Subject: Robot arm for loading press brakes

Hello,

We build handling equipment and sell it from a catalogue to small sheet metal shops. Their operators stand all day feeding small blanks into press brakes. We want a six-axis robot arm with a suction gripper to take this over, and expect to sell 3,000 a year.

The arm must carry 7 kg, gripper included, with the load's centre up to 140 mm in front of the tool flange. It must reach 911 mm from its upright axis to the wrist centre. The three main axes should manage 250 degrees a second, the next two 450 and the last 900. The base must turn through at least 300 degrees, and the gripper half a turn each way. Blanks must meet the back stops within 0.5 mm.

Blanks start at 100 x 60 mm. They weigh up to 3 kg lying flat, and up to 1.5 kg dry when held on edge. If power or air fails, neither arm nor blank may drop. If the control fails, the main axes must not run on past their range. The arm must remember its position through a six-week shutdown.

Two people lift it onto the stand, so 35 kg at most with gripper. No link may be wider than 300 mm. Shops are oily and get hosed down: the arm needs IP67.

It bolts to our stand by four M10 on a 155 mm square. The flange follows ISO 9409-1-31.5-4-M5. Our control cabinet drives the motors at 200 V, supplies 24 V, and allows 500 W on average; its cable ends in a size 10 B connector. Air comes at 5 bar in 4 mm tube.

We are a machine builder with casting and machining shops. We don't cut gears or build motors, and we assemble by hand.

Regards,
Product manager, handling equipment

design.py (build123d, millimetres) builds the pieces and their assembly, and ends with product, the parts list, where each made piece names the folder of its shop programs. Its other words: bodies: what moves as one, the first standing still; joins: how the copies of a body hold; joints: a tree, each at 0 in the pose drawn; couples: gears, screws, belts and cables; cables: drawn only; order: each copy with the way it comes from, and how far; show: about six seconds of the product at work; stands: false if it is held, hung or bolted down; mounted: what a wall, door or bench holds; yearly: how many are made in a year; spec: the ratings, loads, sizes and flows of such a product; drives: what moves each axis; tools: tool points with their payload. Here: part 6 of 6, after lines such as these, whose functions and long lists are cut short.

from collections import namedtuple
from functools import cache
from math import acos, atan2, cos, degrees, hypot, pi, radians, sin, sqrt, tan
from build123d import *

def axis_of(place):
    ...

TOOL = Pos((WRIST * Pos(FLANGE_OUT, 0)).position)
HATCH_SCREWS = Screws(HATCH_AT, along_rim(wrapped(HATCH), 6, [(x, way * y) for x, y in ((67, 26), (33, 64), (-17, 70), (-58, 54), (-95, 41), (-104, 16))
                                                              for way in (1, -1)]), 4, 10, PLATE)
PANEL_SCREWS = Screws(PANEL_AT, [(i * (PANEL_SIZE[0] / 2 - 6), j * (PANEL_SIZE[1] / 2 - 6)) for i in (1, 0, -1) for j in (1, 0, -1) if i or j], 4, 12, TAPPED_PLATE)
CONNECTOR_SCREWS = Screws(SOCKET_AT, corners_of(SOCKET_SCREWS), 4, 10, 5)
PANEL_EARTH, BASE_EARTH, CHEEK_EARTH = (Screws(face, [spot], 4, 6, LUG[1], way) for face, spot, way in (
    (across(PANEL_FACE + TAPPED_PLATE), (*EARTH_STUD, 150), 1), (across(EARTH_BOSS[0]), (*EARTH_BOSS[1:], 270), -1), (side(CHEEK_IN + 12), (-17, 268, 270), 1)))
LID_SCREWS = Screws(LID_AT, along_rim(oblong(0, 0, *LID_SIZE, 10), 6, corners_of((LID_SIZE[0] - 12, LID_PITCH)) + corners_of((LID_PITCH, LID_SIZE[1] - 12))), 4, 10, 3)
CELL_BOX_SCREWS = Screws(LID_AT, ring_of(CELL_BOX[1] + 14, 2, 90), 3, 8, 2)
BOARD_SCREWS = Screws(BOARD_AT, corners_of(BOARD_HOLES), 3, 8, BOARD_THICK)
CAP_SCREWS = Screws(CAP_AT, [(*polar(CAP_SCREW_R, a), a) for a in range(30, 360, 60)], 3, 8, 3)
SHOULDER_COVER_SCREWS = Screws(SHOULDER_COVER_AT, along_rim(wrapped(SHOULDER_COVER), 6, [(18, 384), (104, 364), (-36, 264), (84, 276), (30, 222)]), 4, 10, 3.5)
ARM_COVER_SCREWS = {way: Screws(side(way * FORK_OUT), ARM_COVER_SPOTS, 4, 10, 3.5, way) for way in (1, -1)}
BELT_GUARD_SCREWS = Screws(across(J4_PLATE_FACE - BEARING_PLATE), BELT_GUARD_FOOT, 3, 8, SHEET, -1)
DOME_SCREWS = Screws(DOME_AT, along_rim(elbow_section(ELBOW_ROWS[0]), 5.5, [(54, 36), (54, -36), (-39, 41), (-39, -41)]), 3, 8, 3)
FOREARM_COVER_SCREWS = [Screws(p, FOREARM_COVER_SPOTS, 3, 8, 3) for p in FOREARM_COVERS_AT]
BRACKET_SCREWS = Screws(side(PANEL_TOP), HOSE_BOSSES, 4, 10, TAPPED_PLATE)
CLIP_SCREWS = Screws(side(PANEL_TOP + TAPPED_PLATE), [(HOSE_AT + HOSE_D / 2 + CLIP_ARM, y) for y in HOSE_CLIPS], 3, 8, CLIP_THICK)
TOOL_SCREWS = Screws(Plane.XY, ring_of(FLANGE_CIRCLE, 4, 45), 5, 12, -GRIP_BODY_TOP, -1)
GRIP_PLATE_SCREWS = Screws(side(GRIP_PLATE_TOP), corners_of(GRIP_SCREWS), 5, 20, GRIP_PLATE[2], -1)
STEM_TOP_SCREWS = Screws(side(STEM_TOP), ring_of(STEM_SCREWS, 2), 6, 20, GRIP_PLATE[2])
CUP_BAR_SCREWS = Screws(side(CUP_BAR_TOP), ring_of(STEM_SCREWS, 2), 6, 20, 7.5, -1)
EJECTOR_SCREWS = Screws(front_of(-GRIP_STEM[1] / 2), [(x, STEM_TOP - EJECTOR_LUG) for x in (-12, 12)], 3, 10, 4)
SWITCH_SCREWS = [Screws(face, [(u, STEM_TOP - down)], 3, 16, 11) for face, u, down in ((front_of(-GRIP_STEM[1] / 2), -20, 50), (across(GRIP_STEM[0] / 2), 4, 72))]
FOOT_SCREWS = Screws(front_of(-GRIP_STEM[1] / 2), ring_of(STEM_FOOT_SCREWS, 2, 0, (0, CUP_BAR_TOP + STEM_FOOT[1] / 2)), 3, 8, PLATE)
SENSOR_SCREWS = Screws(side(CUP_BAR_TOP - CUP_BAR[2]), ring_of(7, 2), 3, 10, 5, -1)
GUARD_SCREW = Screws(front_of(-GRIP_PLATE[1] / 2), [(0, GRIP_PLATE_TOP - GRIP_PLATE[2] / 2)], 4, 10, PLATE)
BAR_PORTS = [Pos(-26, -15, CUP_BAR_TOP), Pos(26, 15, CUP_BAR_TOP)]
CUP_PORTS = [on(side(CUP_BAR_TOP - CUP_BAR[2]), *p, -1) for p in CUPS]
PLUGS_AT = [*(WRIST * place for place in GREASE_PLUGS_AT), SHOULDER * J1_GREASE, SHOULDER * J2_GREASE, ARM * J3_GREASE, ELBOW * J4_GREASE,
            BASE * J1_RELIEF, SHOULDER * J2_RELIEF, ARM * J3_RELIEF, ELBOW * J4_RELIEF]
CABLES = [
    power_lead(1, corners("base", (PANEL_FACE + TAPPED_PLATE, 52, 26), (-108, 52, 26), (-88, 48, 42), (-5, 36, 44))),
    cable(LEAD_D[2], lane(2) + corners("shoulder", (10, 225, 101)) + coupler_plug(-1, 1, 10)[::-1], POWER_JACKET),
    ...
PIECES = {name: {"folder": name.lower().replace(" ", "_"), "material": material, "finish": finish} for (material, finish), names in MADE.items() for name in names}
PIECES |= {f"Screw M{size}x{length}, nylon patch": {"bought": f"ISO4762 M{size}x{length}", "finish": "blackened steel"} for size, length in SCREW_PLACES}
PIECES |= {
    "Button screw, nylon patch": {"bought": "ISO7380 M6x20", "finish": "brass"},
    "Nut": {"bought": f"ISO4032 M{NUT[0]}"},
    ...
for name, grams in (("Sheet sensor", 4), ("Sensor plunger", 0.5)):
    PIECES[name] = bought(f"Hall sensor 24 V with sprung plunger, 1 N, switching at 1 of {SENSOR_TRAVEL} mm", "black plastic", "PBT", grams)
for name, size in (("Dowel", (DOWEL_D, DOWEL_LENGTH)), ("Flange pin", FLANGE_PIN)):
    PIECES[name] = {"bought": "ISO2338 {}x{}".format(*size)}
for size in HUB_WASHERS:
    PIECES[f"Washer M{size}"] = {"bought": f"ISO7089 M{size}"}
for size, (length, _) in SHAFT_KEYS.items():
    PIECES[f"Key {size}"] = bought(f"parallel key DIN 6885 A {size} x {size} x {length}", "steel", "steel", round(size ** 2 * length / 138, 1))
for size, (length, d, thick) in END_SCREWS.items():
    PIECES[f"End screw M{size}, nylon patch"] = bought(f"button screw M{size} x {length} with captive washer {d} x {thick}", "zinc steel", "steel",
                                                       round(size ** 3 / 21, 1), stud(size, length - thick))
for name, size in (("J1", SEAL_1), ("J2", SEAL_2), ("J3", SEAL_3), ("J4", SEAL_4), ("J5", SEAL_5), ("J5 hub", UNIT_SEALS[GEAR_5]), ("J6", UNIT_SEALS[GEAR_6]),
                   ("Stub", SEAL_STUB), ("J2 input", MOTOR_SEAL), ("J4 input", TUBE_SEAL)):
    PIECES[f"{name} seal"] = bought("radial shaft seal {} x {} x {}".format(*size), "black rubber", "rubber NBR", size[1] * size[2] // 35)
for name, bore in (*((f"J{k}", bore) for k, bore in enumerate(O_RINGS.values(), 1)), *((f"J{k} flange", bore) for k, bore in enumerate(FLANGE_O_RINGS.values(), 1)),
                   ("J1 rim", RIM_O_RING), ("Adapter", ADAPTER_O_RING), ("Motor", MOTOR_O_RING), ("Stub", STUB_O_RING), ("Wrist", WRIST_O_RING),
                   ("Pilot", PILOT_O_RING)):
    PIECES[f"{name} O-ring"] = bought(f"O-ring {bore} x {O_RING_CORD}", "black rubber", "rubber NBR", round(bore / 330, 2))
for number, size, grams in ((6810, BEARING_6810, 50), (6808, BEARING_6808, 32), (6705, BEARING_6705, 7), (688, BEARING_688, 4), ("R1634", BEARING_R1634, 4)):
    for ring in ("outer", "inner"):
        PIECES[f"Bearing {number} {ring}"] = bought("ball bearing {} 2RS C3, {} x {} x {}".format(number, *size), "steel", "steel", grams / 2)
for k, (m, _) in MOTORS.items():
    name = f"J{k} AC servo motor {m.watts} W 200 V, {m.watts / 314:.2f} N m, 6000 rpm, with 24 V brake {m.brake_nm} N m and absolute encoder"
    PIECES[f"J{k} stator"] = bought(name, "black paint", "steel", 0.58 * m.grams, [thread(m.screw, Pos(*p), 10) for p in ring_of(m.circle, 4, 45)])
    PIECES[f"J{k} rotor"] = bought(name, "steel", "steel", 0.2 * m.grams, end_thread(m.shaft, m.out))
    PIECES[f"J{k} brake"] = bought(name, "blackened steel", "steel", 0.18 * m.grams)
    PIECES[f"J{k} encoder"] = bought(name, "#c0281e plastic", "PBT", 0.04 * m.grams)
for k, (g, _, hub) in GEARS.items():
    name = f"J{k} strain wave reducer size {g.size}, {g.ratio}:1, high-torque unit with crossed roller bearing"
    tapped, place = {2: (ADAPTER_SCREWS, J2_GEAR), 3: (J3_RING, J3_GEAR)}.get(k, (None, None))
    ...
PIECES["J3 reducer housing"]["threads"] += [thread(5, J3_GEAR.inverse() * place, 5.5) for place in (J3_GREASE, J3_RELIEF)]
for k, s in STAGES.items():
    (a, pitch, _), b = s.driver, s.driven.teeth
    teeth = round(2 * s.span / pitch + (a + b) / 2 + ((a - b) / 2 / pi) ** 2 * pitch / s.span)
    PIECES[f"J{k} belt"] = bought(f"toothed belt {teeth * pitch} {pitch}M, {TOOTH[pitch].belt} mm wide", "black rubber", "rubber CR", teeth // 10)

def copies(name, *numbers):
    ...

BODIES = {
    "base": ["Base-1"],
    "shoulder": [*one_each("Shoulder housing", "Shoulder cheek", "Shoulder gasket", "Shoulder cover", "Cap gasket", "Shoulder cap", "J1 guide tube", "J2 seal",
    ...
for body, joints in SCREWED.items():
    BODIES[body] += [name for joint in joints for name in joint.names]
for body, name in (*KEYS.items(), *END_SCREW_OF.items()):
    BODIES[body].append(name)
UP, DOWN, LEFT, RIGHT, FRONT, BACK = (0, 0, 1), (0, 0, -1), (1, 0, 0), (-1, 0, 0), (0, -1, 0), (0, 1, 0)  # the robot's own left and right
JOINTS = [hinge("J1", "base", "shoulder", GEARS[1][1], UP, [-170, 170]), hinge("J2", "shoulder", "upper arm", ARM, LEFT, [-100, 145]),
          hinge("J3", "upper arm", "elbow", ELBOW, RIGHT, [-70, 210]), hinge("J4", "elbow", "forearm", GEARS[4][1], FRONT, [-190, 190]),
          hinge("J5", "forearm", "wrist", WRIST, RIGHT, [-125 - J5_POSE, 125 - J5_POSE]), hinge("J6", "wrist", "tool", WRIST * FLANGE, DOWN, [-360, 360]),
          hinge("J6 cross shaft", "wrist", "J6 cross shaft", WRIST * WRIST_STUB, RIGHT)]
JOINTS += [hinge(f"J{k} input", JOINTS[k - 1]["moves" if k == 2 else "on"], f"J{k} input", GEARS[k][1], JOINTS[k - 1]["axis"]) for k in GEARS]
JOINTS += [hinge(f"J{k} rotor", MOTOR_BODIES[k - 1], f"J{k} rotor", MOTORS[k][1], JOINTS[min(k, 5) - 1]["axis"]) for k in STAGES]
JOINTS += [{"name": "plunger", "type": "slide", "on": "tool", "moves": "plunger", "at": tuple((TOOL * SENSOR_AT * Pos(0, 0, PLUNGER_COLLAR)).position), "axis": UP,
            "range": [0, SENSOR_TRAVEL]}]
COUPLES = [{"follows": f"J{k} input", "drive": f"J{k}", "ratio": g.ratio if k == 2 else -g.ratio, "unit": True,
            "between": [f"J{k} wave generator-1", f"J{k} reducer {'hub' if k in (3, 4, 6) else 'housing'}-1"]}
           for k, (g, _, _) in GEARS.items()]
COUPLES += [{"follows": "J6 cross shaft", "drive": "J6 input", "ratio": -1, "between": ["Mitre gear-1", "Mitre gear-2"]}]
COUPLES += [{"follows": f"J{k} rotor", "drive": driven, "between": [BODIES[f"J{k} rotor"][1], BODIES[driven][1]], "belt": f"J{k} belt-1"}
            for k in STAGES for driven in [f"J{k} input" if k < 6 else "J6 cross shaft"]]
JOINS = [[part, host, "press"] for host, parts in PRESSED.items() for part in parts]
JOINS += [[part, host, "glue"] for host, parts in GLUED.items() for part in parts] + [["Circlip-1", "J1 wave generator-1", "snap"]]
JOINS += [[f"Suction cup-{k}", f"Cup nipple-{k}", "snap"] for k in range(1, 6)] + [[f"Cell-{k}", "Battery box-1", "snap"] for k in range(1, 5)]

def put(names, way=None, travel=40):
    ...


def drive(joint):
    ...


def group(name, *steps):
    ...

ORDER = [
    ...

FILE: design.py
    put("@belt guard", BACK), drive(BELT_GUARD_SCREWS),
    *(put(f"Grease plug-{k}", axis_of(place), 10) for k, place in enumerate(PLUGS_AT, 1)),

    group("connector panel", put("Connector plate-1"), put("Robot connector-1", BACK), drive(CONNECTOR_SCREWS), put("Earth lug-1", FRONT), drive(PANEL_EARTH),
          put(["Air inlet-1", "Vent-1"], BACK)),
    put("Connector gasket-1", BACK), put("@connector panel", BACK), drive(PANEL_SCREWS),
    group("battery box", put("Battery box-1"), put("Backup board-1", RIGHT), drive(BOARD_SCREWS)),
    put("@battery box", LEFT), drive(CELL_BOX_SCREWS), put(copies("Cell", 1, 2, 3, 4), LEFT)]
for gasket, cover, joint in (("Bottom gasket-1", "Bottom plate-1", HATCH_SCREWS), ("Lid gasket-1", "Battery lid-1", LID_SCREWS),
                             ("Cap gasket-1", "Shoulder cap-1", CAP_SCREWS),
                             ("Shoulder gasket-1", "Shoulder cover-1", SHOULDER_COVER_SCREWS), ("Arm gasket-1", "Arm cover right-1", ARM_COVER_SCREWS[1]),
                             ("Arm gasket-2", "Arm cover left-1", ARM_COVER_SCREWS[-1]), ("Elbow gasket-1", "Elbow cover-1", DOME_SCREWS),
                             ("Forearm gasket-1", "Forearm cover-1", FOREARM_COVER_SCREWS[0]), ("Forearm gasket-2", "Forearm cover-2", FOREARM_COVER_SCREWS[1])):
    ORDER += [put(gasket, joint.way), put(cover, joint.way), drive(joint)]

ORDER += [
    put("Hose bracket-1", RIGHT), drive(BRACKET_SCREWS), put(copies("Hose clip", 1, 2), RIGHT), drive(CLIP_SCREWS),
    group("gripper head", put("Gripper adapter-1"), put(copies("Dowel", 9, 10), DOWN), put("Gripper body-1", DOWN),
          put(copies("Button screw, nylon patch", 1, 2, 3, 4), UP), put("Hose gland-1", RIGHT),
          put("Gallery plug, nylon patch-5", DOWN), put(copies("Fitting", 1, 2), FRONT), put(copies("Elbow fitting", 1, 2), LEFT)),
    put("@gripper head", DOWN), drive(TOOL_SCREWS),
    group("cup bar", put("Cup bar-1"), put(copies("Dowel", 15, 16), UP), put(copies("Set screw M4, nylon patch", 1, 2), FRONT),
          put(copies("Gallery plug, nylon patch", 1, 2), LEFT), put(copies("Gallery plug, nylon patch", 3, 4), RIGHT), put(copies("Fitting", 3, 4), UP, 10)),
    group("gripper foot", put("Gripper plate-1"), put(copies("Dowel", 11, 12), UP), put(copies("Dowel", 13, 14), DOWN), put("Gripper stem-1", DOWN),
          drive(STEM_TOP_SCREWS), put("Stem foot-1", FRONT), drive(FOOT_SCREWS), put("@cup bar", DOWN), drive(CUP_BAR_SCREWS),
          put(["Sheet sensor-1", "Sensor plunger-1"], DOWN), drive(SENSOR_SCREWS),
          put(copies("Cup nipple", *range(1, 6)), DOWN), put(copies("Suction cup", *range(1, 6)), DOWN), put("Ejector-1", FRONT), drive(EJECTOR_SCREWS),
          put("Vacuum switch-1", FRONT), drive(SWITCH_SCREWS[0]), put("Vacuum switch-2", LEFT), drive(SWITCH_SCREWS[1])),
    put("@gripper foot", DOWN), drive(GRIP_PLATE_SCREWS), put("Check valve-1", LEFT), put("Tube guard-1", FRONT), drive(GUARD_SCREW)]

RATINGS = {1: (99, 250, 370), 2: (170, 400, 288), 3: (76, 170, 410), 4: (17, 40, 550), 5: (17, 34, 545), 6: (9.4, 18, 1000)}  # N m rated and peak, degrees a second

product = {
    "name": "Six-axis industrial robot arm with suction gripper",
    "yearly": 3000,
    "pieces": PIECES, "bodies": BODIES, "joins": JOINS, "joints": JOINTS, "couples": COUPLES, "order": ORDER,
    "drives": [{"joint": f"J{k}", "by": [f"J{k} stator-1", f"J{k} rotor-1"], "rated": rated, "peak": peak, "speed": speed, "brake": True}
               | ({"with": "J5"} if k == 6 else {})
               for k, (rated, peak, speed) in RATINGS.items()],
    # The 7 kg include the gripper, and the wrist allows them 17 N m. This gripper is for small blanks: its five cups pull with 134 N, and with
    # a safety factor of 2 and 0.5 g of acceleration they carry 4 kg lying flat, and on edge 2 kg of dry sheet (friction 0.5) or 0.45 kg of oiled (0.1).
    # The last is for plain cups, and stands until the ribbed ones are tested. So does the limit for 3 kg of oiled sheet lying flat: 1.25 m/s2 sideways.
    "tools": [{"on": "Tool flange-1", "at": tuple(TOOL.position), "payload_kg": 7}],
    # The controller's cabinet feeds all rails through the robot connector (16 A a contact). Its stop circuit cuts the amplifiers and the brake rail.
    # Motor rail: 200 V, three phases from one amplifier an axis; peak 12 A at J1, 15 A at J2, 8 A at J3, 4 A at J4, J5 and J6.
    # Brake rail: 24 V 2.2 A from the fused brake relay, commoned behind the connector.
    # Each motor's lead holds its phases, earth and brake pair (0.75 mm2 to J1, J2, J3; 0.25 mm2 beyond).
    # Earth: 1.5 mm2 from the connector's earth contact to a stud each on the connector plate, the base, the shoulder, the upper arm, the elbow and the forearm.
    # Encoder rail: 5 V 1 A with the serial pair, passed from plug to plug. Backup rail: 6 V 0.3 mA from four cells through the backup board.
    # Tool rail: 24 V 1 A, fused in the cabinet, by the tool lead to valves and tool connector, and on to both vacuum switches and the sheet sensor.
    # Air: 5 bar from the inlet to both valves; one drives the ejector, the other blows the sheet off through the vacuum gallery.
    # Both valves shut when power fails, and the check valve at the ejector then keeps the vacuum in the cups.
    "cables": CABLES,
    "show": [{"move": {"J1": -60, "J2": 38, "J3": -12, "J5": 50}, "seconds": 1.4}, {"move": {"J1": -20, "J2": 0, "J3": 0, "J5": 0, "J6": 90}, "seconds": 1},
             {"move": {"J1": 115, "J2": 20, "J3": 15, "J4": 90, "J5": 60, "J6": 0}, "seconds": 1.6},
             {"move": {"J2": 10, "J3": 35, "J4": 0, "J5": 130}, "seconds": 1},
             {"move": {"J1": 0, "J2": 0, "J3": 0, "J5": 0}, "seconds": 1.4}],
    "stands": False, "mounted": ["Base-1"],
    "spec": {"grams": 28200, "watts": 500, "ip": 67,  # 27 kg, and 1.2 kg estimated for the gripper
             "flows": [{"of": "air", "bar": 0.85, "in": tuple((TOOL * cup * Pos(0, 0, 12)).position), "out": tuple((TOOL * mouth * Pos(0, 0, 12)).position),
                        "bore": 1.8}
                       for cup, mouth in zip((CUP_PORTS[2], CUP_PORTS[3]), BAR_PORTS)]}}
